**Kick-off: take-apart remote control fire truck**

Our client, a consumer toy brand, wants a radio-driven fire truck that a child from three years can take apart, rebuild and drive. We make it under contract: 100,000 a year. It sells in the lower middle of the toy shelf, so cost counts in every choice.

**Play**
- Drives forward and back and steers left and right, at 0.4 to 0.6 m/s.
- Crosses a 6 mm rug edge without grounding.
- A rescue arm turns full circle and lifts a basket with a 20 g figure until its floor is 160 mm up. It stays where the child leaves it, the basket can always be set level, and the truck doesn't tip.
- The basket survives a 10 N push by hand.
- The cab opens.

**Limits**
- Within 200 by 145 mm on the floor, arm forward; 500 g at most.
- 3.7 V rechargeable supply, about 3 W when driving, half an hour's play.
- A held wheel mustn't overheat anything, and a forced wheel mustn't break the drive.
- Taking the truck apart exposes no electrics.
- The running base will also carry a police car and other bodies.

**Given**
- The range's toy drill and hand driver fit a 10.5 mm hexagon or a cross recess 8.4 by 2.5 mm, 4.5 mm deep.
- The range's 2.4 GHz transmitter sends four commands.
- The USB charging lead gives 5 V, 0.5 A at most, on a keyed two-pole JST RCY connector.

**Standards:** EN 71, ASTM F963, IEC 62115 and radio approval. The battery opens only with a tool, and its fastener can't get lost. A warning for under-threes is accepted.

The factory has moulding, blow moulding, die casting, pad printing, ultrasonic welding, electronics and assembly lines, with suppliers for tools, springs, stampings, turned parts, textiles and packaging.

## Design

**What the child and the floor ask**

I budget 430 g: chassis with drive and battery 185, wheels 65, cab group 65, deck group 55, arm 42, large screws 18. That is 4.2 N on the floor.

- Driving: two driven tyres carry about half the truck, and at a friction of 0.5 they slip at 0.5 × 2.1 = 1.1 N. More pull than that is no use.
- Arm: the figure sits 118 mm from the turret's axis, so it loads the boom with 0.2 × 118 = 24 N mm. Boom and basket add at most 0.41 × 80 = 33 N mm.
- Hand: 10 N at the middle of a basket held level pries the boom over the turret's front edge, 12 mm from the pivot: 10 × 106 / 12 = about 88 N at the pivot.

**A screwed base and bodies that carry no wire**

Motors, board, battery, switch and speaker stay in one closed chassis, 151 by 58 mm without its side steps and towing eye. Nothing the child removes carries electrics. Other vehicles are meant to use the same chassis and its screw points.

| Choice | Taken | Alternative | Why it loses |
|---|---|---|---|
| Steering | one motor per front wheel, free rear wheels | steered front wheels | at 20° each tyre swings 8 mm inward; that uses all of the 145 mm, and adds knuckles and a tie rod |
| Motors | side by side across the chassis, facing opposite ways | end to end | 2 × (25 + 2.3 + 9.4) = 73 mm; the chassis has 55 inside, 71 if widened to the limit |
| Reduction | three stages | two stages | an 80-tooth last gear would hang 5 mm off the floor |
| Child's threads | moulded flights that a straight pull releases | full threads on unscrewing cores | the moulds form thirteen threads for the fifteen screws, each with a turning core |
| Holding the arm | moulded clicks | friction under the screws | the hold would depend on how hard a child tightens |

**44 to 1 between motor and tyre**

Each 130-size motor turns at 8,000 rpm with 0.9 mN m. The gears are module 0.5: 10 to 38, 12 to 38 and 12 to 44 teeth, or 44.1 to 1. At that load the wheel turns at 181 rpm, and 51 mm tyres give 0.48 m/s.

With 92% for each mesh, a wheel gets 0.0009 × 44.1 × 0.78 = 0.031 N m, or 1.2 N at the tyre. Two give 2.4 N against the 1.1 N at which the tyres slip, so grip sets the limit. It also keeps the motors fast: at 1.1 N each gives 0.9 × 1.1 / 2.4 = 0.41 mN m and, with 2.6 at stall, turns at about 10,300 rpm, or 0.62 m/s. The 12-tooth pinions are shifted by 0.3 module to thicken their roots.

One gear case and one lid serve both sides, turned half round. Two screwed ties join both cases and both motors into one block. The last gear is moulded on the front stub, which runs in the case and in a 13.7 mm long sleeve of the lid. A 13 mm hexagon drives the hub.

A stalled wheel gives 0.09 N m and its motor draws 1 A; a resettable fuse that trips at 0.8 A cuts it off. A forced wheel is another case: four sprung arms let the tyre slip on its hub at an estimated 0.17 N m. That limits the last mesh to 0.17 / 0.011 = 15 N.

**One screw for fifteen joints**

Every screw that the child drives is the same: 8 mm thread, 3 mm pitch, 14 mm under a 15.5 mm flange, with the given drive. Those of interior, cab and deck clamp 3.2 mm of plastic. Where a link must turn, the screw locks on its shoulder and leaves the link free; the boom's pivot screw locks on its tip. Turning therefore can't undo it. A small pad on each thread takes up the play over the last turn.

**Turret, boom and basket**

The boom's pivot stands 99.7 mm up. A 64 mm boom would just reach the height at 70°. I take 86 mm, which puts the basket's floor at 181 mm. At the 27° driving position a level basket passes 17 mm over the light bar.

The boom has six clicks from 0 to 70°, and the basket has a matching level click for each. Two pawls hold the boom with an estimated 140 N mm against the 57 needed. The turret clicks every 15°.

The boom drops in with a flatted pin on its right side and takes one screw on its left. The pin passes its slot at 27° and can't lift at either stop, so pin and screw share the hand's load.

**Pieces, materials and processes**

At 100,000 a year moulds pay for every plastic piece but one flat cap, which is punched from sheet. Most walls are 1.5 to 2 mm with about 1° of draft.

| Pieces | Material | Process and what it asks |
|---|---|---|
| Tub, cover, battery door | ABS | moulded; the cover has one slide for the bumper's thread |
| Gear cases, lids, compound gears | PA6 | moulded; gates clear of thrust faces |
| Pinions, output gears, axle stubs | acetal | moulded; low friction in plain bearings |
| Hubs, large screws | ABS | moulded; the screw splits along its thread |
| Tyres, ladders | PP | moulded; both must spring |
| Cab, deck, roof, bumper | ABS | moulded; slides for windows, skirt panels and hinge seats, none in the bumper |
| Interior, rear body, light bar | ABS | moulded, open and shut |
| Turret, boom, basket | ABS | moulded with slides |
| Lenses | PC | moulded, clear |
| Receiver board | FR4 | etched, machine placed |

Bought: motors, 500 mAh pack with protection board, RCY connector, 3 A slide switch, 20 mm speaker, 2 mm steel pins, 2.2 mm thread-forming screws, M2 insert and captive screw, 8.8 mm ABS cap.

**Battery, leads and fuses**

The pack stands upright across the rear behind a screwed door. Its connector lies loose in a pocket beside it and comes out on a loop of lead, which a comb grips. The child's parent is to unplug the pack and charge it on the USB lead, but only through the charge controller that it still lacks.

The supply runs through the switch to the board. Motors, speaker and supply have different headers, so leads can't be swapped between them; the two motors' headers are alike, but at opposite ends of the board. Peak current is 2.6 A through parts rated 3 A.

**From the line to the child**

1. Fit insert, speaker and supply harness in the tub.
2. Build the motor block, add gears, stubs and lids, and lower it in; drop the rear stubs into their slots.
3. Fit the board and plug in the leads. Glue the cap into the cover, under the thread for the interior's screw, and close the cover with four screws from below.
4. Plug in the pack and fit the door. Snap hubs into tyres, and fix lenses and light bar in the roof.
5. The child adds wheels, interior, cab, bumper, roof, deck, rear body, ladders, turret, boom and basket.

For repair, the same four screws open the chassis once the bodies are off.

**Check against the brief**

Four changes required below aren't in the model yet: the bumper's screw hole still opens to the electrics, and the charge controller, a speed limit and a grippier tread are lacking.

| Target | Verdict |
|---|---|
| 200 × 145 mm | met: 180 × 129 over bumper, towing eye and wheel screws |
| 500 g | met on budget: 430 g |
| 0.4 to 0.6 m/s | missed at full voltage: 0.62 or more, forward and back. The controller must pulse the motors to slow them; by how much, from full pack to empty, has to be worked out |
| Steers left and right | to be tested: grip limits it, because the front tyres scrub sideways as the truck turns |
| 6 mm rug edge | it doesn't ground, with 7.5 mm under the door's screw and bridges; but climbing a stiff edge from a standstill takes a friction of tan 40° = 0.84, and I count on 0.5. The tyres must get a grippier tread; whether they then climb the edge is to be tested |
| 3.7 V, 3 W, half an hour | met: 0.5 Ah / 0.8 A = 37 min |
| Basket floor at 160 mm, full circle, level | met: 181 mm; straight ahead, the two lowest clicks foul the cab |
| Stays put with 20 g | estimate 140 against 57 N mm; to be tested |
| No tipping | met: with the arm pointing back, the centre of mass need lie only 0.2 × 132 / 4.2 = 6 mm ahead of the rear axle, and by the mass budget it lies over 30 mm ahead |
| 10 N on the basket | to be tested; I expect a lasting set from about 24 N |
| Cab opens | met: roof to 90°, with the arm swung aside |
| Taken apart and rebuilt from three years | to be tested with children, above all the boom, which drops in only at 27° |
| Held wheel | to be tested; the fuse holds 0.4 A and the motor draws 0.38 A at its rated load, so it may trip early in a warm room |
| Forced wheel | to be tested: tyre clutch |
| No electrics exposed | missed at the bumper's screw: its thread is open underneath and at its end, and the board's edge lies only 0.5 mm behind it. Before release the board must make room for a cap that closes both. The interior's screw would leave a 6 mm hole over the board, so a cap is glued in below it; whether the glue bears a push through the hole is to be tested, also with the screw driven home without the interior, when its tip just meets the cap. The other screw holes face only plastic |
| Base for other bodies | not shown beyond this truck: the chassis keeps all the electrics and offers four screw points, but no other body is drawn, so the police car's fit has to be worked out |
| Kit drivers, transmitter, charging lead | drive and connector met; radio link to be tested; charging missed, as the truck has no charger and the lead's 5 V is above the 4.2 V at which the cell is full, so it could overcharge and catch fire. Before release the pack must get a charge controller that the lead can't bypass; its room in the bay and its price have to be worked out, and charging then tested |
| Standards | to be tested; the battery door has a captive screw, and the 21.5 mm large screw needs the under-three warning |
| Cost | not costed; pieces, moulds and assembly have to be priced before release |

Three more weak spots remain. The thread pads press in by only 0.01 mm, less than moulding scatter, so they are tuned in the steel at the first shots. The last mesh runs acetal on acetal and needs its grease. The blades beside the ladder loops shut on narrow lands with only 0.6° of draft and need hardened inserts.

design.py (build123d, millimetres) builds the pieces and their assembly, and ends with product, the parts list, where each made piece names the folder of its shop programs. Its other words: bodies: what moves as one, the first standing still; joins: how the copies of a body hold; joints: a tree, each at 0 in the pose drawn; after: joints that move first; holds_by: the pair that keeps a setting, or hand, or load; stops: copies that meet at the end of a range; couples: gears, screws, belts and cables; followers: pushed along until they touch; rolls: how it runs on the floor; cables: drawn only; order: each copy with the way it comes from, and how far; show: about six seconds of the product at work; along: threaded on before the wire is fixed; limbs: a latch, tab or flap that bends as part of its piece; carries: the load of its use; yearly: how many are made in a year; spec: the ratings, loads, sizes and flows of such a product; drives: what moves each axis; tools: tool points with their payload. Part 1 of 3:

FILE: design.py
"""Take-apart radio-controlled fire truck. It faces -y; +x is its left side."""

import math
from functools import cache

from build123d import *


# Moulding
WALL = 1.6
DRAFT = 1.0
FINE = 0.6  # draft of ribs, bosses and bores
SHUT = 3.2  # draft of edges along which steel shuts on steel
ROOT = 0.8  # radius of inside corners
SIDES = (1, -1)  # left, right

# Large toy screw
THREAD_D, THREAD_PITCH, THREAD_DEPTH = 8, 3, 1.1
GROOVE_W, FLANK, GROOVE_AT = 1.2, 30, (40, 0.4)  # width at the root, angle; where it starts, by angle and height over the tip
SCREW_L = 14
SHOULDER_D, SHOULDER_L, GRIP = 9.4, 3, 3.2
FLANGE_D, FLANGE_T = 15.5, 1.5
HEAD_AF, HEAD_H = 10.5, 7.5
CROSS_L, CROSS_W, CROSS_DEPTH = 8.4, 2.5, 4.5
CLEAR_D = 9.9  # hole for the shoulder
BOSS_D, NUT_D, NUT_DEPTH = 12, 8.5, 14.6  # boss and bore round the thread
RUN_D, SEATED, LINK_T = 9.7, 2.6, 2.4  # the turret's, basket's and roof's screws lock on their shoulders and leave the link free
# Inside threads are flights that a straight pull releases, not the full turns that an unscrewing core would leave
FLIGHT_TIP, FLIGHT_PLAY, FLIGHT_LEAD, WINDOW_D = 6.2, 0.25, 18, 8.7  # the play lies on the idle flank; each flight runs out over its lead angle
FULL_TURN, THREE_FLIGHTS = [(-30, 310)], [(a - 38, a + 38) for a in (0, 240, 480)]  # from and to, by the angle along the thread
BOOM_FLIGHTS, SOCKET_FLIGHTS, DECK_FLIGHTS = [(a - 42, a + 42) for a in (-60, 60, 180)], [(0, 270)], [(116, 244), (337, 383)]
OPPOSED_ARC, NOSE_FLIGHT, LUG_FLIGHT = 124, 450, 720  # where only a slide reaches the bore: two flights face each other, the first at this angle
# A friction pad on the deepest flight closes that play over the last turn, so that a screw can't work loose
DRAG_AT, DRAG_LAND, DRAG_RAMP, DRAG_BITE = 32, 28, 11, 0.01  # angles from the flight's end, of its top and of each ramp; how far it presses in
WELL_D, PIN_TAIL = 16.8, 2.8  # room for the flange; the hole that cores out the post between three blades

# Clicks: a rib rests in one of a ring of grooves, and a moulded spring gives while it passes to the next
CLICK_RAMP, CLICK_DEPTH, CLICK_PLAY, SLIT = 30, 0.55, 0.05, 0.7

# Thread-forming screws
TAP_D, TAP_SHORT, TAP_LONG = 2.2, 6.5, 9.5
PILOT_D, TAP_CLEAR, TAP_BOSS, TAP_WELL = 1.75, 2.5, 4.5, 5.0

# Wheels
AXLE_Y, AXLE_Z = 44, 25.5
TYRE_X, TYRE_W, TYRE_WALL = 32.5, 25, 1.9
TREADS, CROWN, TONGUE = 18, 11, 2.7
TYRE_SECTION = [(24, 0), (24.7, 4, 12), (25.05, CROWN), (24.6, 19.5, 8), (21.2, TYRE_W, 1.5)]
TREAD_FLOOR = [(23.3, -1), (24.3, CROWN), (23.9, 19.2, 7), (20.9, TYRE_W - 0.8)]
HUB_D, HUB_SEAT, HUB_BOLTS = 35, 19, 8
SLEEVE_D, SLEEVE_END = 17.6, 7
STUB_D, STUB_STEP, STUB_END, SPIGOT_D, STUB_PLAY = 14.9, 44.5, 54.5, 12.2, 0.25  # diameters at their roots
HEX_X, HEX_AF, HEX_CORNER, HEX_PLAY = (45, 47.7), 13, 2, 0.15  # the collar that drives a front wheel
JOURNAL_D, JOURNAL_X = 4.6, 19.4
FOOT_X, FOOT_T, FOOT_W, FOOT_H = 19.5, 2, 18, 20  # the plate that keys a rear stub in the chassis
HUB_WEB, END_PLAY = 2, 0.3  # a rear wheel's screw locks on its shoulder and leaves the hub this play
RIM_GAP = 0.6  # between hub and tyre; it clears the scar of the hub's gate
COLLAR_END, BARB_W, BARB_H = 10, 4.6, 0.5  # the hub snaps through the tyre's collar
WALL_RING = (19.2, 20)  # groove round the hub
# A forced tyre slips on its hub at about 0.17 N m: more than the kit's drill puts on a wheel screw, less than the teeth bear
CLUTCH_R, CLUTCH_ARC, CLUTCH_DEPTH, CLUTCH_AT = (12.4, 16.4), 44, 1, 22.5

# Gear train of each front wheel, 44 to 1
MODULE, BACKLASH, SHIFT = 0.5, 0.1, 0.3  # the shift, in modules, thickens the roots of the 12-tooth pinions
PINION_Z, LARGE_Z, SMALL_Z, AXLE_GEAR_Z = 10, 38, 12, 44
RATIO = LARGE_Z / PINION_Z * LARGE_Z / SMALL_Z * AXLE_GEAR_Z / SMALL_Z
PIN_D, PIN_L, GEAR_BORE = 2, 12, 2.2
AXLE_GEAR_X, AXLE_GEAR_W = 21.4, 3.5
FIRST_X, SECOND_X, LARGE_W, FIRST_L, SECOND_L = 15.1, 18.3, 2.4, 5.8, 6.6
WEB_SINK = 0.8  # the gates lie in this recess
PINION_X, PINION_W = 14.6, 4
UPPER_Z = 38.5
MOTOR_X, MOTOR_DROP = 11.8, 60
MOTOR_D, MOTOR_AF, MOTOR_L = 20.1, 15.1, 25  # 130-size can
NOSE_D, NOSE_L, TAIL_D, TAIL_L, SHAFT_L = 6.15, 1.7, 10, 2.3, 9.4
MOTOR_RPM, MOTOR_RATED, MOTOR_STALL, EFFICIENCY = 8000, 0.0009, 0.0026, 0.92 ** 3  # torques in N m; three meshes


def centres(a, b):
    return MODULE * ((a + b) / 2 + SHIFT * (SMALL_Z in (a, b)))


FRONT, REAR = (-AXLE_Y, AXLE_Z), (AXLE_Y, AXLE_Z)
SECOND = {s: (-AXLE_Y + s * math.sqrt(centres(AXLE_GEAR_Z, SMALL_Z) ** 2 - (UPPER_Z - AXLE_Z) ** 2), UPPER_Z) for s in SIDES}
FIRST = {s: (SECOND[s][0] - s * centres(LARGE_Z, SMALL_Z), UPPER_Z) for s in SIDES}
MOTOR = {s: (FIRST[s][0] - s * centres(LARGE_Z, PINION_Z) * math.cos(math.radians(MOTOR_DROP)),
             UPPER_Z - centres(LARGE_Z, PINION_Z) * math.sin(math.radians(MOTOR_DROP))) for s in SIDES}

# Gearboxes: the right one is the left one turned half round
CASE_WALL, CASE_X = 1.3, 13.4
LID_X, LID_T = 25.1, 1.5
BEARING_D, BEARING_END, BEARING_PLAY, SPACER_D, SPACER_X = 17.3, 38.8, 0.25, 20, 27.2
CASE_LOW, CASE_TOP, CASE_HALF = 12.1, 50.4, 21
CASE_SIDE = [(-AXLE_Y - CASE_HALF, CASE_LOW, 3), (CASE_HALF - AXLE_Y, CASE_LOW, 3), (CASE_HALF - AXLE_Y, CASE_TOP, 4), (-AXLE_Y - CASE_HALF, CASE_TOP, 6)]
CASE_SCREWS = [(-AXLE_Y - 15.7, 17.4), (-AXLE_Y + 15.7, 17.4), (-AXLE_Y + 16.4, 45.8)]
CUP_DEPTH = 2
TIES = {s: (-AXLE_Y + s * 6.4, 16.2) for s in SIDES}  # two screwed pillars make one block of both cases and both motors
TIE_D, TIE_SPIGOT, TIE_GRIP = 6.8, 1, 1.5
PIN_X, FIRST_PIN_X, PIN_GRIP, PIN_TIGHT, PIN_PLAY = 14.5, 13.7, 2.9, 0.03, 0.1

# Chassis
TUB_Z, TUB_WALL, COVER_Z = 10.5, 1.5, 54
FLOOR_Z = TUB_Z + TUB_WALL
CHASSIS_X, CHASSIS_FRONT, CHASSIS_REAR = 29, -77.5, 73.5
CHASSIS_PLAN = [(20.5, CHASSIS_FRONT, 3), (CHASSIS_X, -69, 3), (CHASSIS_X, 69.5, 3), (25, CHASSIS_REAR, 3)]
STEP_PLAN, STEP_Z = [(CHASSIS_X - 1, -15.5), (32, -15.5, 2), (34.8, -12, 2), (34.8, 12, 2), (32, 15.5, 2), (CHASSIS_X - 1, 15.5)], 35
STEP_BANDS, BAND_L, BAND_H = (-7.7, 7.7), 6.2, 0.7
COVER_CHAMFER, COVER_SLOPE = 2.8, 8
CORNER_SCREWS, CORNER_Z = [(s * 17, y) for y in (-70.3, 66.3) for s in SIDES], 39
CAB_WELL_Y, DECK_WELL_Y, WELL_Z = -6.7, 32.5, 40.5
PLUG_Z = WELL_Z + GRIP  # where the bosses of cab and deck sit down
DECK_PEGS, PEG_D = [(s * 16, 53.5) for s in SIDES], 3
SEAT_SCREW_Y, SEAT_BOSS_Z, SEAT_TIP_Z = -42, 57, 44.4
CAP_D, CAP_T = 8.8, 1.2  # closes the interior's thread from below, short of the screw's tip
SEAT_PEGS = [(s * 20, -36) for s in SIDES]  # they keep the interior square while its screw is driven
RELIEF = 0.8  # ribs under the floor
RAIL_X, TOW_Y, TOW_D = 17.5, 77, 10
BAY_X, BAY_Y, BAY_Z, BAY_WALL = 17.8, (46.5, 59.2), 43, 1.4
POCKET_X, POCKET_Y = 9.6, 38
DOOR_T, DOOR_LAP, DOOR_SCREW_Y, TONGUE_W = 1.4, 1.2, 64.5, 13
DOOR_TABS, TAB_W, TAB_L = [(-10, BAY_Y[0] - DOOR_LAP), (14, POCKET_Y - DOOR_LAP)], 5, 2.2
DOOR_SLIDE = 2  # rearward, off its tabs
CAPTIVE_D, CAPTIVE_L, CAPTIVE_THREAD, CAPTIVE_WAIST, CAPTIVE_HOLE = 2, 10, 4, 1.5, 1.7  # M2; its thread can't fall through the door
INSERT_D, INSERT_L, INSERT_Z = 3, 4, 15.7
CELL_D, CELL_H = 11.6, 30.5
SWITCH_AT, SWITCH_Z = (-16.2, -5.5), 13
SWITCH_W, SWITCH_L, SWITCH_H, KNOB_W, KNOB_L, SWITCH_THROW, TERMINAL_PITCH, TERMINAL_L = 6.7, 12.7, 6.4, 3.9, 4, 2.2, 4.7, 5  # SS-12D06
SPEAKER_AT, SPEAKER_D, SPEAKER_H = (16.6, 6), 20, 4
SOUND_AT, SOUND_PITCH, SOUND_D = (20.3, 2.8), 4.1, 1.7
BOARD_W, BOARD_L, BOARD_T, BOARD_R, BOARD_Z = 24.4, 51, 1.6, 1.5, 39.2
BOARD_HOLES, SCREW_KEEP, BOARD_RESTS = 8.4, 5.5, [(-3.2, 24.2), (3.2, -24.2)]
HEADER_Y = 22.2  # their tails hang beyond the motors' cans
# Place, pitch and height of each header on the board: JST EH for the supply, PH for the motors, ZH for the speaker
HEADERS = {"supply": (-7.3, HEADER_Y, 2.5, 6), "right motor": (0.6, HEADER_Y, 2, 6), "speaker": (7.6, HEADER_Y, 1.5, 4.5), "left motor": (-8, -HEADER_Y, 2, 6)}
# The battery's JST RCY pair stands loose in the pocket, and comes out of it on a loop of lead
PLUG_AT, PLUG_W, PLUG_T, PLUG_PITCH = ((POCKET_X + BAY_X) / 2, 44.9), 6.1, 3.9, 2.5
PLUG_FOOT, PLUG_L, PLUG_IN, SOCKET_L = 15, 14, 8, 16
SOCKET_TOP = PLUG_FOOT + PLUG_L - PLUG_IN + SOCKET_L
COMB_Y, LEAD_Z = 31, 21  # the comb grips the socket's two leads
WIRE_D, WIRE_BEND, WIRE_Z = 1, 3, 50.6

# Cab
CAB_WALL, CAB_BASE, CAB_Z, CAB_TOP = 1.8, 20, 24, 93.5
CAB_FRONT, CAB_DRAFT = -82.8, 2
CAB_PLAN = [(38.5, CAB_FRONT, 7), (38.5, -5, 4.5)]
SHOULDER_LINE = [(-95, 10), (5, 10), (5, 76.5), (-30, 75, 9), (-45, 62, 12), (-95, 61)]
SHOULDER_R, CABIN_BLEND, FENDER_BLEND = 3.6, 2.5, 2.5
CABIN_Z = 56
CABIN_FOOT = [(0, -81.5, 85), (32.8, -74.5, 6.5), (33.5, -8.3, 3)]
CABIN_HEAD = [(0, -65.5, 85), (29.6, -59.5, 5.5), (31.4, -9.2, 3)]
FENDER_X, FENDER_R = 46.3, 4.6
FENDER_LINE = [(-76, 10), (-7.5, 10), (-8.5, 56, 7), (-33, 60.3, 70), (-57, 57, 30), (-74.8, 40, 26)]
CAB_RIM = [(-110, CAB_Z), (-76.5, CAB_Z), (-75.8, 28), (-71.2, 28), (-69.5, 40.5, 26), (-56, 52, 24), (-36, 54, 40), (-19, 49, 14),
           (-14.5, 42), (30, 42)]
CAB_REAR_Z = 56.5
CAB_GATE = [(30.5, CAB_REAR_Z, 2), (31.4, 41)]
WINDSCREEN = [(0, 69), (4, 69, 5), (10, 65.3, 7), (26.6, 65.5, 5.5), (24.2, 89.3, 4)]
SIDE_FRAME = [(-60.8, 66.3, 1), (-47, 66.3, 2), (-35.5, 73, 2), (-36.5, 89, 2.5), (-54.5, 89, 2.5)]
SIDE_WINDOWS = [[(-59, 73, 0.8), (-52.3, 73, 2), (-45.3, 79.6, 2), (-35.9, 79, 1), (-36.5, 89, 2.5), (-54.5, 89, 2.5)],
                [(-60.8, 66.3, 0.8), (-51.8, 66.3, 0.8), (-52.3, 70.8, 0.8), (-59.6, 70.8, 0.8)],
                [(-49.6, 66.3, 0.8), (-47, 66.3, 2), (-35.5, 73, 2), (-35.7, 76.8, 0.8), (-44.3, 77.3, 2), (-50, 71.8, 2)]]
QUARTER_LIGHT = [(-31.5, 88.5, 1), (-29.5, 77.5, 0.8), (-24.6, 80.5, 1), (-25.2, 88.5, 1)]
VENTS, VENT_W, VENT_Z = [(-30.5, 66.5), (-23.5, 70), (-16.5, 70.5)], 3.4, 60.5
GRILLE_RECESS = [(5.5, 45), (5.5, 55.6, 1), (21.5, 55.6, 1.5), (25.3, 38.8, 2), (42, 38.8), (42, 18)]
LAMPS = [(30.6, 53.6, 9.4), (31.8, 44.3, 7.6)]
NOSE_Z, NOSE_Y, NOSE_AF, NOSE_H = 45, -82, 13, 1.8
NOSE_BOSS_Y = -79
CAB_PIN, CAB_PIN_D, CAB_PIN_TIP = (27.8, 28.6), 3.4, -88.3
ROOF_HOLE = [(0, -63.2, 60), (15, -61.5), (15, -58.3), (26.6, -56, 3.5), (27.8, -24.5)]
HINGE, LUG_D, LUG_X = (-15.5, 94.5), 16, (22.7, 32)
ROOF_OPEN, NECK_ANGLE = 90, -50
# A tongue under the roof clicks over a nib on the windscreen's header, and lets go at about 3 N
CATCH_Y, CATCH_W, CATCH_T, CATCH_Z, CATCH_EYE, NIB_W = -62.3, 8, 1.2, 89.6, (91, 93.3), 4

# Cab interior
INTERIOR_Z, INTERIOR_WALL, INTERIOR_X = COVER_Z + 0.1, 1.5, 35
INTERIOR_PLAN = [(30, -85), (30, -14, 3)]
INTERIOR_FLOOR, CUSHION_TOP, SEAT_TOP = 58.8, 65, 83.5
DASH_LINE = [(-53, INTERIOR_FLOOR, ROOT), (-54.5, 69, 3), (-66, 67.5, 20), (-85, 60.5)]
CUSHION_PLAN = [(3.5, -32.5, 4), (25, -32.5, 4), (25, -17.5, 3), (3.5, -17.5, 3)]
BACKREST_PLAN = [(1.5, -24, 3.8), (27, -24, 3.8), (27, -14.8, 3.8), (1.5, -14.8, 3.8)]
STEERING_AT, STEERING_D, STEERING_Z = (17.5, -47.5), 14, 69.5
COWL_AT, COWL_L, COWL_D = (13.5, -60.5, 65.6), 24, 10.8

# Roof and light bar
ROOF_Z, ROOF_DRAFT = CAB_TOP + 0.02, 6
ROOF_PLAN = [(0, -70, 80), (31.6, -62, 7.5), (31.9, HINGE[0], 0)]
ROOF_DOME, ROOF_APEX = 520, (-22, 105)
BARREL_D, CHEEK_T, CHEEK_SINK = 19.6, 3.3, 0.9
BAR_Y, BAR_Z, BAR_L, BAR_W, BAR_T = -41, 101.8, 51.4, 18.8, 3.2
BAND_W, LENS_END, LENS_W, LENS_H, LENS_WALL, LENS_LIP = 11.6, 23.2, 14, 10.4, 1.3, 1

# Bumper
BUMPER_BACK = -83.1
BUMPER_PLAN = [(29, -97, 3), (41.8, -90, 2.5), (43.8, -70)]
BUMPER_REAR = [(33, BUMPER_BACK), (39.5, -79.5), (60, -79.5)]
BEAM_FACE = [(50, 20.5), (50, 37.2), (27, 37.2, 2), (22, 34, 2)]
LIP_FACE = [(50, 19.9), (50, 25), (28, 25, 1.5), (24, 27, 1.5)]
TOWER_FACE, TOWER_Y = [(24.5, 24), (22, 57, 3.5)], -93.2
GRILLE_SLOT_X, GRILLE_SLOT_Z = 14.8, (39, 51.5)
BUMPER_LAMP = [(26, 28.4, 1.5), (40, 28.4, 2), (39, 34.4, 2), (28, 34.4, 2)]
MESH_X, MESH_Z, MESH_PITCH = 21, 30.4, 2.4

# Deck
DECK_LOW, DECK_LEDGE, DECK_TOP, DECK_FLOOR = 42, 60.5, 65, 55.2
DECK_DRAFT, DECK_STEP, DECK_WALL, TRAY_WALL = 1.5, 1, 2.3, 1.4  # the skirt stands out from the body by the step
DECK_PLAN = [(37.4, -0.8, 4), (37.4, 80.8, 5)]
DECK_TRAY = [(32, 4.8, 1), (32, 70, 1)]
LEDGE_LINE = [(-10, 54), (7, 54, 2), (14, DECK_LEDGE, 2), (90, DECK_LEDGE)]
DECK_RIM, LIP_W, LIP_H = [(-10, DECK_LOW), (23, DECK_LOW, 3), (31, 53, 4), (57, 53, 4), (65, DECK_LOW, 3), (90, DECK_LOW)], 1.2, 0.7
# A sunk panel in each skirt arches over the wheel, and three slanted ribs stand in its front end
SKIRT_PANEL = [(4, 44.4, 0.8), (21, 44.4, 1.5), (29, 55.4, 4), (59, 55.4, 4), (67, 44.4, 1.5), (75, 44.4, 0.8), (75, 59, 0.8), (14.6, 59, 2), (7.6, 52.5, 2), (4, 52.5, 0.8)]
PANEL_DEPTH, PANEL_RIBS, PANEL_RIB_Z, PANEL_RIB_W, PANEL_SLANT = 0.9, (9.5, 14, 18.5), (49, 54), 2.6, 3.6
DECK_GATE = [(33.5, DECK_LOW - 1), (32.5, 50, 4), (27, DECK_FLOOR - 0.4, 3)]
DECK_NOTCH = [(7.5, DECK_LOW - 1), (6.5, DECK_FLOOR + 2)]
SOCKET_PITCH, SOCKET_D, SOCKET_Y, SOCKET_Z = 16, 11.6, 13.5, 64.5
SOCKETS = [((i - 1.5) * SOCKET_PITCH, SOCKET_Y + j * SOCKET_PITCH) for i in range(4) for j in range(4)]
BODY_SCREWS = [(s * SOCKET_PITCH / 2, SOCKET_Y + SOCKET_PITCH) for s in SIDES]

# Rear body and ladders
BODY_Z, BODY_FLOOR, BODY_SEAT = DECK_TOP + 0.1, 70, 71.2
BODY_PLAN = [(36.4, 1.5, 5), (36.4, 76, 4), (14, 76, 12), (0, 81.5, 22)]
SIDE_WALL_X, SIDE_WALL_T, SIDE_WALL_Z, SIDE_WALL_Y = 29.2, 2.3, 87.5, (4, 73.5)
HUMP_REAR, HUMP_Z, EAVES_Z, HUMP_WALL = 30, 94, 86, 1.8
CREST_X, CREST_Y = 18, (10, 29.2)
CREST_RIBS, CREST_RIB_W, CREST_RIB_H = (12, 18.6, 25.2), 2.6, 1.5
# A deep recess in each flank of the hump, with a raised lug on its sloping floor
RECESS_PLAN, RECESS_FLOOR = [(18.9, 11.2, 0.6), (30, 4.8), (30, 26.4), (18.9, 26.4, 0.6)], [(18, 88.6), (31, 86)]
RECESS_LUG, RECESS_LUG_Y = [(19.9, 86), (20.2, 91.6, 0.5), (21.4, 91.6, 1), (24.5, 89.5, 1), (24.8, 86)], (14.8, 18.6)
LOOPS, LOOP_W, LOOP_T = (11, 38, 65), 4.6, 1.9
LADDER_L, LADDER_H, LADDER_T, LADDER_Y = 70, 13, 4, 35.5
RUNGS, RUNG_PITCH, RUNG_W, RAIL_W = 7, 10, 3.6, 3.2
LADDER_SPAN, LADDER_GIVE, LADDER_RAMP = 48, 0.7, 20  # its back is relieved, so that it springs under the loop
LADDER_X, LADDER_Z = SIDE_WALL_X + 0.05, BODY_FLOOR + 0.05
LOOP_X, LOOP_Z = LADDER_X + LADDER_T + 0.15, LADDER_Z + LADDER_H + 0.15

# Turret, boom and basket
TURRET_Y, TURRET_Z, TURRET_SEAT = 58.5, BODY_FLOOR + 0.2, 76.5
SKIRT_D, SKIRT_H, TURRET_D = 41.4, 7.5, 40.3
PIVOT_H, EAR_X, EAR_FACE, EAR_R = 29.5, 11.2, 18.2, 9.2
RING_D, RING_H = 14, 0.7  # boss round each ear's hole
TURRET_SIDE = [(-24, -2), (24, -2), (24, 11), (11.8, 19.5, 4), (9.4, PIVOT_H + EAR_R, 8.3), (-7, PIVOT_H + EAR_R, 8.6), (-12, 20, 8), (-24, 5.5)]
BOOM_SCREW_X = EAR_FACE + 0.2  # its shoulder ends in the thick ear, so this screw locks on its tip and leaves the ear free
BOOM_L, BOOM_W, BOOM_H, BOOM_PANEL = 86, 22, 17, 8.4
BOOM_ANGLE, BOOM_MOST = 27, 70
TRUNNION_D, TRUNNION_L, HEEL_L = 5, 3.8, 11
KEY_D, KEY_AF = 5.4, 3.8  # the pivot pin's flats pass the ear's slot at the boom's angle, and at both stops the pin can't lift
TURRET_CLICK, FINGER_R, FINGER_W = 15, (7, 19.6), 2.7  # two fingers in the body's floor hold about 0.04 N m
FINGER_NECK, FINGER_T = 2, (1.3, 0.9)  # a finger thins over its neck, and on from there to its tip, so that it bends evenly
BOOM_CLICKS = (0, 13.5, BOOM_ANGLE, 41, 55.5, BOOM_MOST)
# Two grooved sectors under the boom dip between two pawls in the turret, which hold about 0.14 N m
SECTOR_X, SECTOR_R, PAWL_X, PAWL_T, PAWL_L, PAWL_Z, WINDOW_X = 8.8, 13.5, 9, 1.5, 10.8, (9.3, 18.8), (6.4, 7.7)
BASKET_TILT = 45  # upward; downward it goes as far as the boom rises
BASKET_CLICKS = (*(-a for a in BOOM_CLICKS), *range(15, BASKET_TILT + 1, 15))  # it stands level in each of the boom's clicks
FORK_X, FORK_T, FORK_H = BOOM_W / 2 + 0.15, 2.1, 17
TRIGGER_Z, TRIGGER_SLIT = (8, 12), 1.1  # a finger over the basket's right ear is the spring, and holds about 0.05 N m
HORN_POCKET = [(-4.2, 5.5), (4.2, 5.5), (4.2, 7.9), (-1, 10.2), (-2.6, 10.2), (-4.2, 8.6)]
COILS, COIL_PITCH, COIL_D, ROD_D, EYE_Y, EYE_D = 10, 3.8, 9, 6.2, 12.5, 8.6
BASKET_GAP = 10.3
BASKET_PLAN = [(0, -55.5, 200), (31.8, -53, 9), (31.8, -BASKET_GAP - 0.3, 6)]
PLINTH_PLAN = [(0, -57.6, 200), (34.2, -55, 10.5), (34.2, -BASKET_GAP + 0.1, 7)]
BASKET_H, PLINTH_H, BASKET_WALL = 33.5, 9, 1.7
BASKET_SLOTS, SLOT_W = [(7.4, 19.6), (20, 22)], 6.4  # place and height
BASKET_RIBS, RIB_H = (-37.5, -31, -24.5, -18), 21
FRONT_NOTCH, REAR_NOTCH = (11.5, 20, 28), (13, 18.5, 15)


# Sketches

def mirrored(half):
    """The corners of an outline that is symmetric about u = 0, from those of one half."""
    return [*half, *((-c[0], *c[1:]) for c in reversed(half) if c[0])]


def outline(corners, inset=0.0):
    """A face through corners (u, v) or (u, v, radius), moved inward by inset."""
    area = sum(a[0] * b[1] - b[0] * a[1] for a, b in zip(corners, [*corners[1:], corners[0]]))
    corners = list(corners if area > 0 else reversed(corners))
    spots, runs = [Vector(*c[:2]) for c in corners], []
    for k, corner in enumerate(corners):
        come, go = (spots[k] - spots[k - 1]).normalized(), (spots[(k + 1) % len(spots)] - spots[k]).normalized()
        turn = math.atan2(come.cross(go).Z, come.dot(go))
        inward = Vector(-(come + go).Y, (come + go).X).normalized()
        at, hand = spots[k] + inward * (inset / math.cos(turn / 2)), math.copysign(1, turn)
        radius = max(corner[2] - hand * inset, 0.5) if len(corner) > 2 and corner[2] else 0
        reach = radius * abs(math.tan(turn / 2))
        runs.append([at - come * reach, at + inward * (hand * radius * (1 / math.cos(turn / 2) - 1)), at + go * reach] if radius else [at])
    edges = []
    for run, following in zip(runs, [*runs[1:], runs[0]]):
        edges += [Edge.make_three_point_arc(*run)] if len(run) > 1 else []
        edges.append(Edge.make_line(run[-1], following[0]))
    return Face(Wire(edges))


def rect(u0, u1, v0, v1, r=0):
    return outline([(u0, v0, r), (u1, v0, r), (u1, v1, r), (u0, v1, r)])


def patch(at, width, height, r=0):
    return rect(at[0] - width / 2, at[0] + width / 2, at[1] - height / 2, at[1] + height / 2, r)


def disc(d, at=(0, 0)):
    return Face(Wire.make_circle(d / 2, Plane.XY.shift_origin((*at, 0))))


def polar(radius, angle, at=(0, 0)):
    return at[0] + radius * math.cos(math.radians(angle)), at[1] + radius * math.sin(math.radians(angle))


def hexagon(across_flats, at=(0, 0), r=0):
    return outline([(*polar(across_flats / math.sqrt(3), a, at), r) for a in range(0, 360, 60)])


def strip(a, b, width):
    """A straight band from a to b."""
    across = math.degrees(math.atan2(b[1] - a[1], b[0] - a[0])) + 90
    return outline([polar(width / 2, across, a), polar(-width / 2, across, a), polar(-width / 2, across, b), polar(width / 2, across, b)])


def fan(start, end, inner, outer, lead=0):
    """A piece of a ring between two angles and two diameters; its inner edge ends sooner by the lead."""
    arcs = [Edge.make_three_point_arc(*(polar(d / 2, a) for a in (start, (start + last) / 2, last))) for d, last in ((outer, end), (inner, end - lead))]
    face = Face(Wire([*arcs, *(Edge.make_line(arcs[0] @ t, arcs[1] @ t) for t in (0, 1))]))
    return face if face.normal_at().Z > 0 else -face


def teeth(count):
    """A 20 degree involute spur gear with round roots, and a tooth on +u."""
    pitch, shift, pressure = MODULE * count / 2, MODULE * SHIFT * (count == SMALL_Z), math.radians(20)
    base, root, tip = pitch * math.cos(pressure), pitch + shift - 1.25 * MODULE, pitch + shift + MODULE
    involute = lambda r: math.tan(a := math.acos(min(base / r, 1))) - a
    half = lambda r: math.degrees(((math.pi * MODULE - BACKLASH) / 4 + shift * math.tan(pressure)) / pitch + involute(pitch) - involute(r))
    low, edges = max(base, root + 0.35 * MODULE), []
    for k in range(count):
        at = lambda r, hand, n=k: polar(r, 360 * n / count + hand * half(r))
        edges += [Edge.make_three_point_arc(at(low, hand), at((low + tip) / 2, hand), at(tip, hand)) for hand in (-1, 1)]
        edges += [Edge.make_line(at(tip, -1), at(tip, 1)), Edge.make_three_point_arc(at(low, 1), at(root, 0, k + 0.5), at(low, -1, k + 1))]
    face = Face(Wire(edges))
    return face if face.normal_at().Z > 0 else -face


# Features

def prism(axis, start, end, face, draft=0.0):
    """A face drawn along an axis ("x": u, v are y, z; "y": x, z; "z": x, y), narrowing by the draft on its way."""
    plane = {"x": Plane.YZ.offset(start), "y": Plane.XZ.offset(-start), "z": Plane.XY.offset(start)}[axis]
    if (end > start) == (axis == "y"):
        face, plane = face.mirror(Plane.XZ), Plane(plane.origin, plane.x_dir, -plane.z_dir)
    face, way = face if face.normal_at().Z > 0 else -face, Vector(0, 0, abs(end - start))
    return plane * (Solid.extrude_taper(face, way, draft) if draft else Solid.extrude(face, way))


def both(*solids):
    """Left-hand features with their mirror images."""
    return [*solids, *(solid.mirror(Plane.YZ) for solid in solids)]


def rooted(solid, level, radius=ROOT):
    """A rib, wall or boss that stands on a level face, with its root rounded. It starts inside that face."""
    box = solid.bounding_box()
    way = 1 if box.center().Z > level else -1
    ground = rect(box.min.X - 3, box.max.X + 3, box.min.Y - 3, box.max.Y + 3)
    whole = solid + prism("z", level - way * 0.06, level - way, ground)
    feet = [e for f in whole.faces() for w in f.inner_wires() for e in w.edges() if abs(e.center().Z - level) < 0.1]
    return whole.fillet(radius, feet) - prism("z", level - way * 0.03, level - way * 2, ground)


def pad(axis, start, end, *faces, draft=FINE, pair=False, mode=Mode.ADD, on=None, tip=0.0):
    """on: the height of the face that its root is rounded into; tip: the radius round its far end."""
    solids = [prism(axis, start, end, face, draft) for face in faces]
    if tip:
        solids = [eased(solid, tip, [math.copysign(axis == a, end - start) for a in "xyz"]) for solid in solids]
    if on is not None:
        solids = [rooted(solid, on) for solid in solids]
    add(both(*solids) if pair else solids, mode=mode)


def pocket(axis, start, end, *faces, draft=FINE, pair=False, tip=0.0):
    pad(axis, start, end, *faces, draft=draft, pair=pair, mode=Mode.SUBTRACT, tip=tip)


def pierce(axis, start, end, *faces, pair=False):
    pocket(axis, start, end, *faces, draft=0, pair=pair)


def trim(axis, face):
    pad(axis, -200, 200, face, draft=0, mode=Mode.INTERSECT)


def boss(axis, start, end, d, *places, draft=FINE, on=None):
    """Round bosses of diameter d at their tips."""
    pad(axis, start, end, *(disc(d + 2 * abs(end - start) * math.tan(math.radians(draft)), at) for at in places), draft=draft, on=on)


def bore(axis, start, end, d, *places, lead=0.4, draft=FINE):
    """Holes of mean diameter d, with a lead-in at their mouths."""
    mouth, top = start + math.copysign(lead, end - start), d + abs(end - start) * math.tan(math.radians(draft))
    add([prism(axis, start, end, disc(top, at), draft) + prism(axis, start, mouth, disc(top + 2 * lead - 0.1, at), 45) for at in places], mode=Mode.SUBTRACT)


def turned(section, arc=360, mode=Mode.ADD):
    """A section (radius, z) revolved about z."""
    return revolve(Plane.XZ * outline(section), Axis.Z, arc, mode=mode)


def brow(part, way=(0, 0, 1), least=0.45):
    """The edges round the faces that look that way."""
    edges = [e for f in part.faces() if f.normal_at().dot(Vector(way)) > least for e in f.edges()]
    return [e for e in edges if sum(e.is_same(other) for other in edges) == 1]


def eased(solid, radius, way=(0, 0, 1)):
    """A feature with the edges round its tip rounded."""
    return solid.fillet(radius, brow(solid, way, 0.9))


def run_of(depth, ramp=CLICK_RAMP):
    """How far a ramp runs to rise by the depth."""
    return depth / math.tan(math.radians(ramp))


def vee(depth, start, end, foot=0.2):
    """A click's rib or groove: it stands on z = 0 and runs along x."""
    return prism("x", start, end, outline(mirrored([(0.08 + run_of(depth + foot), -foot), (0.08, depth)])))


def under(line):
    return [*line, (line[-1][0], -20), (line[0][0], -20)]


# Moulded threads. A seat is where a large screw's flange bears; depths count from there.

def half_groove(r):
    """Half the width of the screw's groove at a radius."""
    return GROOVE_W / 2 + (r - THREAD_D / 2 + THREAD_DEPTH) * math.tan(math.radians(FLANK))


def helical(inner, outer, arc, play=0.0):
    """The section of the screw's groove between two radii, swept along the thread."""
    section = Plane.XZ * outline([(inner, -half_groove(inner)), (outer, -half_groove(outer)), (outer, half_groove(outer) - play), (inner, half_groove(inner) - play)])
    return Solid.sweep(section, Wire([Edge.make_helix(THREAD_PITCH, THREAD_PITCH * arc / 360, THREAD_D / 2)]), is_frenet=True)


def groove_z(angle):
    return GROOVE_AT[1] - SCREW_L + THREAD_PITCH * (1 + (angle - GROOVE_AT[0]) / 360)


def flight(start, end):
    """A length of inside thread."""
    run = Pos(0, 0, groove_z(start - 5)) * Rot(0, 0, start - 5) * helical(FLIGHT_TIP / 2 - 0.1, WINDOW_D / 2 + 0.3, end - start + 10, FLIGHT_PLAY)
    return run & prism("z", 0, -SCREW_L, fan(start, end, FLIGHT_TIP, WINDOW_D + 0.3, FLIGHT_LEAD))


def drag(angle):
    """The friction pad on a flight's idle flank, ramped both ways."""
    inner, outer, sunk = FLIGHT_TIP / 2 + 0.08, NUT_D / 2 + 0.15, -FLIGHT_PLAY - 0.05
    section = lambda a, rise: Pos(0, 0, groove_z(a)) * Rot(0, 0, a) * (Plane.XZ * outline(
        [(inner, 0), (outer, 0), (outer, half_groove(outer) + rise), (inner, half_groove(inner) + rise)])).outer_wire()
    first, last = angle - DRAG_LAND / 2, angle + DRAG_LAND / 2
    land = [section(first + DRAG_LAND * k / 4, DRAG_BITE) for k in range(5)]
    return Solid.make_loft([section(first - DRAG_RAMP, sunk), *land, section(last + DRAG_RAMP, sunk)], ruled=True)


def nut_bore(seat, mouth, end):
    return seat * (prism("z", -mouth, -end, disc(NUT_D), FINE) + prism("z", -mouth, -mouth - 0.4, disc(NUT_D + 0.7), 45))


def windows(seat, flights, floor, out):
    """The other half of the mould reaches the backs of the flights through these, and meets the first in steps along their crests.
    Down to the bore's floor a blade shuts on the bore's pin, and there it leans."""
    blades, slope = [], lambda length, draft: length * math.tan(math.radians(draft))
    for start, end in flights:
        count = math.ceil((end - start + 20) / 120)
        steps = [[start - 10 + (k + f) * (end - start + 20) / count for f in (0, 0.5, 1)] for k in range(count)]
        levels = [groove_z(angles[1]) - FLIGHT_PLAY / 2 for angles in steps]
        above = [prism("z", z, 0, outline([(0, 0), *(polar(BOSS_D, a) for a in angles)])) for z, angles in zip(levels, steps)]
        if flights == FULL_TURN:
            blades.append(seat * (prism("z", -out, groove_z(end), disc(WINDOW_D + 2 * slope(out + groove_z(end), FINE)), FINE) - above))
            continue
        lean, fine, wall = slope(floor + levels[-1], SHUT) + 0.01, slope(out - floor, FINE), slope(floor + levels[-1], FINE)
        plan = lambda z, grow, outward: (Pos(0, 0, z) * fan(start - math.degrees(2 * grow / FLIGHT_TIP), end + math.degrees(2 * grow / FLIGHT_TIP),
                                                            FLIGHT_TIP - 2 * grow, WINDOW_D + 2 * outward)).outer_wire()
        blade = Solid.make_loft([plan(levels[-1], 0.01, 0), plan(-floor, lean, wall), plan(-out, lean + fine, wall + fine)], ruled=True)
        blades.append(seat * (blade - above[:-1] if count > 1 else blade))
    return blades


def nuts(*threads):
    """Inside threads, each as seat, flights (the deepest first) and the depths of mouth, bottom and far side"""
    add([hollow for seat, flights, mouth, end, out in threads for hollow in (nut_bore(seat, mouth, end), *windows(seat, flights, end, out))], mode=Mode.SUBTRACT)
    for seat, flights, *_ in threads:
        add([seat * flight(*run) for run in flights])
        add(seat * drag(flights[0][0] + DRAG_AT))


def side_blades(seat, first, end, out):
    """Across the bore, a blade reaches each of two opposed flights from the far side. They meet on a leaning plane."""
    grow, top, step = out * math.tan(math.radians(FINE)), groove_z(first) - 0.17, groove_z(first - 270) - 0.25
    half = WINDOW_D / 2 + grow
    blade = lambda high, low: prism("x", out, 0, rect(-half, half, low - grow, high + grow), FINE) + prism("z", high, low, disc(NUT_D))
    nearer = Pos(0, 0, step) * Rot(0, SHUT, 0) * prism("z", 0, 20, disc(4 * out))
    turn = seat * Rot(0, 0, first - 180)
    return [turn * (blade(top, step - 1) & nearer), turn * (Rot(0, 0, 180) * blade(step + 1, -end) - nearer)]


def side_nut(seat, first, mouth, end, out):
    """An inside thread of two opposed flights, each with a window across from it"""
    blades = side_blades(seat, first, end, out)
    add([nut_bore(seat, mouth, end), *blades], mode=Mode.SUBTRACT)
    add([seat * flight(angle - OPPOSED_ARC / 2, angle + OPPOSED_ARC / 2) - other for angle, other in zip((first, first - 540), reversed(blades))])
    add(seat * drag(first - 540))


def across(side, x, at, turn=0.0):
    """On a cross shaft through (y, z), pointing outward on that side."""
    return Location(Plane((side * x, *at), (0, *polar(1, turn)), (side, 0, 0)))


UPWARD = Rot(180, 0, 0)  # a screw that is driven from below
FRONT_SEAT, REAR_SEAT = Pos(0, 0, STUB_END + HUB_WEB - AXLE_GEAR_X), Pos(0, 0, STUB_END + HUB_WEB + END_PLAY - FOOT_X)  # on their stubs
INTERIOR_SEAT = Pos(0, SEAT_SCREW_Y, SEAT_BOSS_Z + GRIP)
CAB_SEAT, DECK_SEAT = Pos(0, CAB_WELL_Y, WELL_Z) * UPWARD, Pos(0, DECK_WELL_Y, WELL_Z) * UPWARD * Rot(0, 0, 90)
NOSE_SEAT = Location(Plane((0, NOSE_Y - NOSE_H - 0.2, NOSE_Z), (0, 0, -1), (0, -1, 0))) * Rot(0, 0, -NOSE_FLIGHT)
ROOF_SEATS = [across(s, LUG_X[1] + SEATED, HINGE, -90) for s in SIDES]
BODY_SEATS = [Pos(*at, BODY_SEAT) * Rot(0, 0, 135 + 70 * s) for s, at in zip(SIDES, BODY_SCREWS)]  # each flight ends on either side of the deck's boss
PIVOT_SEAT = Pos(0, TURRET_Y, TURRET_SEAT + SEATED)
BOOM_SEAT, BASKET_SEAT = across(1, BOOM_SCREW_X, (0, 0), 30), across(1, BOOM_W / 2 + SEATED, (-BOOM_L, 0))  # on the boom
BOOM_THREADS = [(BOOM_SEAT, BOOM_SCREW_X - BOOM_W / 2, SCREW_L), (BASKET_SEAT, SEATED, NUT_DEPTH)]  # with the depths of mouth and floor


# Screw and wheels

@cache
def make_large_screw():
    crest, root = THREAD_D / 2, THREAD_D / 2 - THREAD_DEPTH
    turn = helical(root, crest + 0.2, 360)
    with BuildPart() as screw:
        turned([(0, -SCREW_L), (root + 0.3, -SCREW_L), (crest, 1.2 - SCREW_L), (crest, -SHOULDER_L), (0, -SHOULDER_L)])
        for k in range(-1, 5):
            add(Pos(0, 0, k * THREAD_PITCH - SCREW_L + GROOVE_AT[1]) * Rot(0, 0, GROOVE_AT[0]) * turn, mode=Mode.SUBTRACT)
        turned([(0, -SHOULDER_L), (SHOULDER_D / 2 - 0.5, -SHOULDER_L), (SHOULDER_D / 2, 0.5 - SHOULDER_L), (SHOULDER_D / 2, 0),
                (FLANGE_D / 2, 0, 0.4), (FLANGE_D / 2, FLANGE_T - 0.2, 0.6), (HEAD_AF / 2, FLANGE_T + 0.3), (0, FLANGE_T + 0.3)])
        dome = turned([(0, 1), (6.4, 1), (6.4, HEAD_H - 2), (3, HEAD_H, 8), (0, HEAD_H)], mode=Mode.PRIVATE)
        add(dome & prism("z", FLANGE_T, HEAD_H + 1, hexagon(HEAD_AF, r=0.6)))
        pocket("z", HEAD_H + 0.1, HEAD_H - CROSS_DEPTH, patch((0, 0), CROSS_L, CROSS_W), patch((0, 0), CROSS_W, CROSS_L), draft=3)
        pocket("z", HEAD_H, 3 - SCREW_L, disc(3.2), draft=2)  # cored out
    return screw.part


@cache
def make_tyre():
    pitch, rim, seat = 360 / TREADS, HUB_D / 2 + RIM_GAP, SLEEVE_D / 2 + 0.1
    lip = TYRE_SECTION[0][0] - TYRE_WALL
    floor = prism("y", -2, 2, outline([*TREAD_FLOOR, (TREAD_FLOOR[-1][0], TYRE_W + 1), (27, TYRE_W + 1), (27, -1)]))
    with BuildPart() as tyre:
        turned([*TYRE_SECTION, (rim + 0.1, TYRE_W, 0.4), (rim, HUB_SEAT), (seat + 0.9, HUB_SEAT), (seat + 0.55, HUB_SEAT - 0.4), (seat, COLLAR_END + 1),
                (seat, COLLAR_END), (seat + 1.2, COLLAR_END), (seat + 1.7, HUB_SEAT - WALL), (rim + 1.3, HUB_SEAT - WALL), (rim + 1.45, TYRE_W - 2.8),
                (lip - 1.2, TYRE_W - 2.8), (lip - 0.3, HUB_SEAT), (lip, 0)])
        # Each block reaches over the crown with a tongue; the grooves between blocks open toward their own side.
        tongues, grooves = [], []
        for way, shift, edge in ((1, 0, TYRE_W + 2), (-1, pitch / 2, -2)):
            tip, tail = CROWN - TONGUE * way, CROWN + 8 * way
            tongue = turned([(24, tip), (AXLE_Z - 0.06, tip), (AXLE_Z, CROWN), (24.1, tail), (23.6, tail)], pitch / 2 - 1, Mode.PRIVATE)
            groove = floor & prism("x", 0, 30, outline(mirrored([(0.55, CROWN + (TONGUE + 0.3) * way), (0.9, edge)])))
            tongues += [Rot(0, 0, k * pitch + shift + 0.5 - pitch / 4) * tongue for k in range(TREADS)]
            grooves += [Rot(0, 0, k * pitch + shift + pitch / 2) * groove for k in range(TREADS)]
        add(tongues)
        add(grooves, mode=Mode.SUBTRACT)
        turned([(WALL_RING[0], TYRE_W + 0.05), (sum(WALL_RING) / 2, TYRE_W - 0.4, 0.3), (WALL_RING[1], TYRE_W + 0.05)], mode=Mode.SUBTRACT)
        # The collar is slit into six fingers; four arms in the web click into the hub's back
        pocket("z", COLLAR_END, HUB_SEAT - WALL, *(strip(polar(seat - 1, a), polar(seat + 2.4, a), 1) for a in range(0, 360, 60)))
        ring = lambda a, b, arc: turned([(a, HUB_SEAT - 2), (b, HUB_SEAT - 2), (b, HUB_SEAT + 0.5), (a, HUB_SEAT + 0.5)], arc, Mode.PRIVATE)
        slit = Rot(0, 0, -13) * ring(CLUTCH_R[0] - SLIT, CLUTCH_R[1] + SLIT, CLUTCH_ARC + 13) - Rot(0, 0, -10) * ring(*CLUTCH_R, CLUTCH_ARC + 16)
        arms = [Rot(0, 0, CLUTCH_AT + a) for a in range(0, 360, 90)]
        add([arm * slit for arm in arms], mode=Mode.SUBTRACT)
        add([arm * Pos(0, 0, HUB_SEAT) * vee(CLUTCH_DEPTH, CLUTCH_R[1] - 2.1, CLUTCH_R[1] - 0.2) for arm in arms])
    return tyre.part


def stub_at(x):
    """A stub's diameter, which narrows outward by its draft."""
    return STUB_D - 2 * (x - AXLE_GEAR_X - AXLE_GEAR_W) * math.tan(math.radians(FINE))


def barb_rooms():
    """Between each barb and the hub's back; a slide forms it."""
    room = prism("y", 30, 5, rect(-BARB_W / 2 - 0.7, BARB_W / 2 + 0.7, COLLAR_END - 0.37, HUB_SEAT + 0.35), FINE) - prism("z", 0, 30, disc(SLEEVE_D + 0.04))
    return [room, Rot(0, 0, 180) * room]

@cache
def make_hub():
    rim, seat, sleeve = HUB_D / 2, STUB_END - TYRE_X, SLEEVE_D / 2
    face, (step, socket) = seat + HUB_WEB, (x - TYRE_X + 0.2 for x in HEX_X)
    mouth = (stub_at(TYRE_X + SLEEVE_END) + STUB_PLAY) / 2
    with BuildPart() as hub:
        turned([(CLEAR_D / 2, seat), (CLEAR_D / 2, face), (sleeve - 0.4, face, 0.5), (sleeve + 0.2, HUB_SEAT + WALL, 0.6), (12.6, HUB_SEAT + WALL, 1),
                (14, TYRE_W - 0.9, 0.6), (rim - 0.1, TYRE_W - 0.9, 0.5), (rim, HUB_SEAT), (sleeve, HUB_SEAT),
                (sleeve - 0.2, SLEEVE_END + 0.4), (sleeve - 0.5, SLEEVE_END), (mouth + 0.35, SLEEVE_END), (mouth + 0.04, SLEEVE_END + 0.5),
                (mouth - 0.06, step), (CLEAR_D / 2, step)])
        # One hub serves both axles: its hexagon socket takes a front stub's collar, and its round bore runs on a rear stub's spigot
        pocket("z", step, socket, hexagon(HEX_AF + HEX_PLAY, r=HEX_CORNER))
        pocket("z", step, step + 0.5, disc(HEX_AF + HEX_PLAY + 0.7), draft=45)
        bore("z", socket, seat, SPIGOT_D + STUB_PLAY - 0.07, (0, 0), lead=0.3, draft=DRAFT)
        pad("z", HUB_SEAT + 1, TYRE_W - 1.4, *(strip(polar(12, a), polar(14.5, a), 2.4) for a in range(0, 360, 360 // HUB_BOLTS)), draft=5)
        pad("z", TYRE_W - 1.2, TYRE_W - 0.1, *(disc(1.9, polar(15.8, a)) for a in range(0, 360, 360 // HUB_BOLTS)), draft=12)
        # Two barbs behind the tyre's collar, and the clutch's grooves
        barbs = turned([(sleeve - 0.8, SLEEVE_END + 0.5), (sleeve - 0.15, SLEEVE_END + 0.5), (sleeve + BARB_H, COLLAR_END - 0.7), (sleeve + BARB_H, COLLAR_END - 0.15),
                        (sleeve - 0.8, COLLAR_END - 0.15)], mode=Mode.PRIVATE)
        add(barbs & prism("z", COLLAR_END, 0, patch((0, 0), BARB_W, 40), DRAFT))
        add([room & prism("z", HUB_SEAT - 1, TYRE_W, disc(2 * HUB_D)) for room in barb_rooms()], mode=Mode.SUBTRACT)
        groove = Pos(0, 0, HUB_SEAT) * vee(CLUTCH_DEPTH + CLICK_PLAY, CLUTCH_R[1] - 2.4, CLUTCH_R[1] + 0.1, 0.02)
        add([Rot(0, 0, CLUTCH_AT + a) * groove for a in range(0, 360, 45)], mode=Mode.SUBTRACT)
    return hub.part


def spigot(start, end):
    """The round end of a stub."""
    tip = SPIGOT_D / 2 - 0.07
    turned([(0, start), (tip + (end - start) * math.tan(math.radians(FINE)), start), (tip, end - 0.25), (tip - 0.25, end), (0, end)])


def stub_reliefs():
    """The blades that form a front stub's flights are stouter at their roots"""
    return [prism("z", 0, FRONT_SEAT.position.Z - NUT_DEPTH - WALL, fan(start - 12, end + 12, FLIGHT_TIP + 1, WINDOW_D + 2.4), FINE) for start, end in THREE_FLIGHTS]


@cache
def make_front_stub():
    step, collar, end = (x - AXLE_GEAR_X for x in (*HEX_X, STUB_END))
    with BuildPart() as stub:
        pad("z", 0, AXLE_GEAR_W, teeth(AXLE_GEAR_Z), draft=0)
        pad("z", 0, JOURNAL_X - AXLE_GEAR_X, disc(JOURNAL_D), draft=0)
        chamfer(stub.edges().sort_by(Axis.Z)[0], 0.3)
        pad("z", AXLE_GEAR_W, step, disc(STUB_D))
        pad("z", step, collar, hexagon(HEX_AF, r=HEX_CORNER))
        spigot(collar, end)
        pocket("z", end, end - 1.5, disc(CLEAR_D - 0.2), draft=2)
        nuts((FRONT_SEAT, THREE_FLIGHTS, HUB_WEB + 1.5, NUT_DEPTH, end + HUB_WEB))
        pocket("z", end + HUB_WEB - NUT_DEPTH, 1, disc(PIN_TAIL))
        add(stub_reliefs(), mode=Mode.SUBTRACT)
    return stub.part


def stub_hollow():
    """A rear stub is cored out from its foot"""
    return eased(prism("z", 0, STUB_STEP - FOOT_X - 1.8, disc(STUB_D - 2 * WALL), FINE), ROOT)


@cache
def make_rear_stub():
    step, end = STUB_STEP - FOOT_X, STUB_END - FOOT_X
    with BuildPart() as stub:
        pad("z", 0, FOOT_T, patch((0, 0), FOOT_W, FOOT_H, 2), draft=DRAFT)
        pad("z", FOOT_T, step, disc(stub_at(FOOT_X + FOOT_T)))
        spigot(step, end)
        pierce("z", end, REAR_SEAT.position.Z - SEATED, disc(CLEAR_D - 0.2))
        add(stub_hollow(), mode=Mode.SUBTRACT)
        nuts((REAR_SEAT, FULL_TURN, SEATED, NUT_DEPTH, NUT_DEPTH + 2))
    return stub.part


# Drive

@cache
def make_pinion():
    with BuildPart() as pinion:
        pad("z", 0, PINION_W, teeth(PINION_Z), draft=0)
        bore("z", 0, PINION_W, PIN_D - 0.06, (0, 0), lead=0.2, draft=0)
    return pinion.part


@cache
def make_compound_gear(length):
    with BuildPart() as gear:
        pad("z", 0, LARGE_W, teeth(LARGE_Z), draft=0)
        pad("z", LARGE_W, length, teeth(SMALL_Z), draft=0)
        turned([(2.4, 0), (2.6, WEB_SINK), (7.2, WEB_SINK), (7.4, 0)], mode=Mode.SUBTRACT)
        bore("z", 0, length, GEAR_BORE, (0, 0), lead=0.3, draft=0)
    return gear.part


@cache
def case_form(inset):
    with BuildPart() as form:
        pad("x", LID_X, CASE_X + inset, outline(CASE_SIDE, inset), tip=ROOT + CASE_WALL - inset)
    return form.part


@cache
def make_gear_case():
    thrust, cup, inside = AXLE_GEAR_X - 0.1, LID_X + LID_T - CUP_DEPTH - 1.2, CASE_X + CASE_WALL + 0.1
    with BuildPart() as case:
        add(case_form(0))
        add(case_form(CASE_WALL), mode=Mode.SUBTRACT)
        boss("x", CASE_X + 1, thrust, 7.1, FRONT)
        boss("x", CASE_X + 1, SECOND_X - 0.25, 4.2, SECOND[1])
        boss("x", CASE_X + 1, FIRST_X - 0.2, 4.4, FIRST[1])
        boss("x", CASE_X + 0.5, FIRST_PIN_X - 1, 4.4, FIRST[1])
        boss("x", CASE_X + 1, cup, TAP_BOSS, *CASE_SCREWS)
        # Seat for the nose of this side's motor, a hole for the tail of the other, and a cheek on the flat of each
        boss("x", CASE_X + 0.5, MOTOR_X + 0.05, 9.4, MOTOR[1])
        pad("x", CASE_X + 0.5, 5, *(patch((y + s * (MOTOR_AF / 2 + 0.95), z), 1.6, 11) for s, (y, z) in MOTOR.items()))
        bore("x", MOTOR_X + 0.05, FIRST_X, NOSE_D + 0.15, MOTOR[1], lead=0.3)
        bore("x", CASE_X, FIRST_X, TAIL_D + 0.2, MOTOR[-1], lead=0.3)
        pocket("x", thrust, CASE_X - 1, disc(JOURNAL_D + 0.22, FRONT))
        # The pins are gripped at their feet
        pierce("x", SECOND_X, PIN_X, disc(PIN_D - PIN_TIGHT, SECOND[1]))
        bore("x", SECOND_X - 0.25, PIN_X + PIN_GRIP, PIN_D + 0.08, SECOND[1], lead=0.3)
        bore("x", FIRST_X - 0.2, FIRST_PIN_X, PIN_D - PIN_TIGHT, FIRST[1], lead=0.2, draft=0)
        bore("x", cup, inside, PILOT_D, *CASE_SCREWS, lead=0.3)
        # Ties: the thin pillar plugs into the other case's thick one, which holds the screw's head
        boss("x", CASE_X + 0.5, -TIE_SPIGOT, TAP_BOSS, TIES[1])
        bore("x", -TIE_SPIGOT, TAP_SHORT - 1.5, PILOT_D, TIES[1], lead=0.3)
        pocket("x", inside, TAP_SHORT, disc(2.7, TIES[1]))
        boss("x", CASE_X + 0.5, 0, TIE_D, TIES[-1])
        bore("x", 0, TIE_SPIGOT, TAP_BOSS + 0.2, TIES[-1], lead=0.4)
        pocket("x", inside, TIE_SPIGOT + TIE_GRIP, disc(TAP_WELL, TIES[-1]))
        pierce("x", 0, 3, disc(TAP_CLEAR, TIES[-1]))
    return case.part


@cache
def make_gear_lid():
    face, journal = LID_X + LID_T, stub_at(LID_X) + STUB_PLAY
    with BuildPart() as lid:
        pad("x", face, LID_X, outline(CASE_SIDE), draft=DRAFT)
        pad("x", face, BEARING_END, disc(BEARING_D, FRONT))
        pad("x", face, SPACER_X, disc(SPACER_D, FRONT), draft=10)  # locates it between the chassis' walls
        boss("x", LID_X, FIRST_X + FIRST_L + 0.1, 4.1, FIRST[1])
        cups = Part() + [prism("x", LID_X, face - CUP_DEPTH - 1.2, disc(TAP_WELL + 2, at), DRAFT) for at in CASE_SCREWS]
        add(cups & prism("x", face, CASE_X, outline(CASE_SIDE, CASE_WALL + 0.1), FINE))
        pocket("x", face, face - CUP_DEPTH, *(disc(TAP_WELL - 0.3, at) for at in CASE_SCREWS), draft=DRAFT)
        pierce("x", face, 20, *(disc(TAP_CLEAR + 0.1, at) for at in CASE_SCREWS))
        pocket("x", LID_X, BEARING_END, disc(journal, FRONT))
        pocket("x", LID_X, LID_X + 0.4, disc(journal + 0.7, FRONT), draft=50)
        # The first pin has a short seat beside the motor, so the lid grips its other end; a round hole bears the second against the teeth's force
        pad("x", face, face + 0.4, disc(5, FIRST[1]), draft=20)
        bore("x", FIRST_X + FIRST_L + 0.1, FIRST_PIN_X + PIN_L + 0.05, PIN_D - PIN_TIGHT, FIRST[1], lead=0.3, draft=0)
        bore("x", LID_X, face, PIN_D + PIN_PLAY, SECOND[1], lead=0.35, draft=0)
    return lid.part


@cache
def make_motor():
    with BuildPart() as motor:
        pad("z", 0, -MOTOR_L, disc(MOTOR_D), draft=0)
        trim("z", patch((0, 0), MOTOR_AF, 30))
        fillet(brow(motor.part), 1)
        pad("z", 0, NOSE_L, disc(NOSE_D), draft=0)
        pad("z", -MOTOR_L, -MOTOR_L - TAIL_L, disc(TAIL_D), draft=0)
        pad("x", -7, -9.2, *(patch((s * 3.5, 3 - MOTOR_L), 2, 0.5) for s in SIDES), draft=0)  # solder tags
        pierce("z", NOSE_L, -MOTOR_L, disc(PIN_D + 0.06))
        pierce("z", -3, -19, disc(12.6))
    return motor.part


@cache
def make_armature():
    with BuildPart() as armature:
        pad("z", 0.2 - MOTOR_L, SHAFT_L, disc(PIN_D), draft=0)
        pad("z", -3.2, -18.8, disc(12), draft=0)
    return armature.part


# Chassis

def door_plan(inset=0.0, slide=0.0):
    x, rear, tongue, end = BAY_X + DOOR_LAP, BAY_Y[1] + DOOR_LAP + slide, TONGUE_W / 2, DOOR_SCREW_Y + 4.5 + slide
    return outline([(-x, BAY_Y[0] - DOOR_LAP, 0.8), (POCKET_X - DOOR_LAP + 1, BAY_Y[0] - DOOR_LAP), (POCKET_X - DOOR_LAP + 1, POCKET_Y - DOOR_LAP, 0.8),
                    (x, POCKET_Y - DOOR_LAP, 0.8), (x, rear, 0.8), (tongue, rear), (tongue, end, 1.5), (-tongue, end, 1.5),
                    (-tongue, rear), (-x, rear, 0.8)], inset)


def axle_notches():
    """For the front bearings, and for the rear stubs in the walls and in their saddles."""
    out = CHASSIS_X + 2
    return both(prism("x", LID_X, out, disc(BEARING_D + BEARING_PLAY, FRONT)), prism("x", FOOT_X + FOOT_T / 2, out, disc(STUB_D + 0.2, REAR)))


def plug_pocket(inset=0.0):
    """Beside the battery, and open at the top, so that the finished harness drops in."""
    return rect(POCKET_X + inset, BAY_X - 0.1 - inset, POCKET_Y + inset, BAY_Y[0] + 2, 1)


def lead_slot():
    return prism("z", BAY_Z + BAY_WALL, LEAD_Z - 0.7, patch((PLUG_AT[0], POCKET_Y - 0.9), PLUG_PITCH + 3.8, 5), SHUT)


def tab_windows():
    """The floor is open over each bridge, so that the core can form it."""
    return [prism("z", TUB_Z - DOOR_T - 0.1, FLOOR_Z + ROOT, rect(x - TAB_W / 2 - 0.2, x + TAB_W / 2 + 0.2, y - TAB_L - 0.3, y - 0.2)) for x, y in DOOR_TABS]


@cache
def tub_form(inset):
    with BuildPart() as form:
        pad("z", AXLE_Z, TUB_Z + inset, outline(mirrored(CHASSIS_PLAN), inset), draft=DRAFT, tip=ROOT + TUB_WALL - inset)
    return form.part
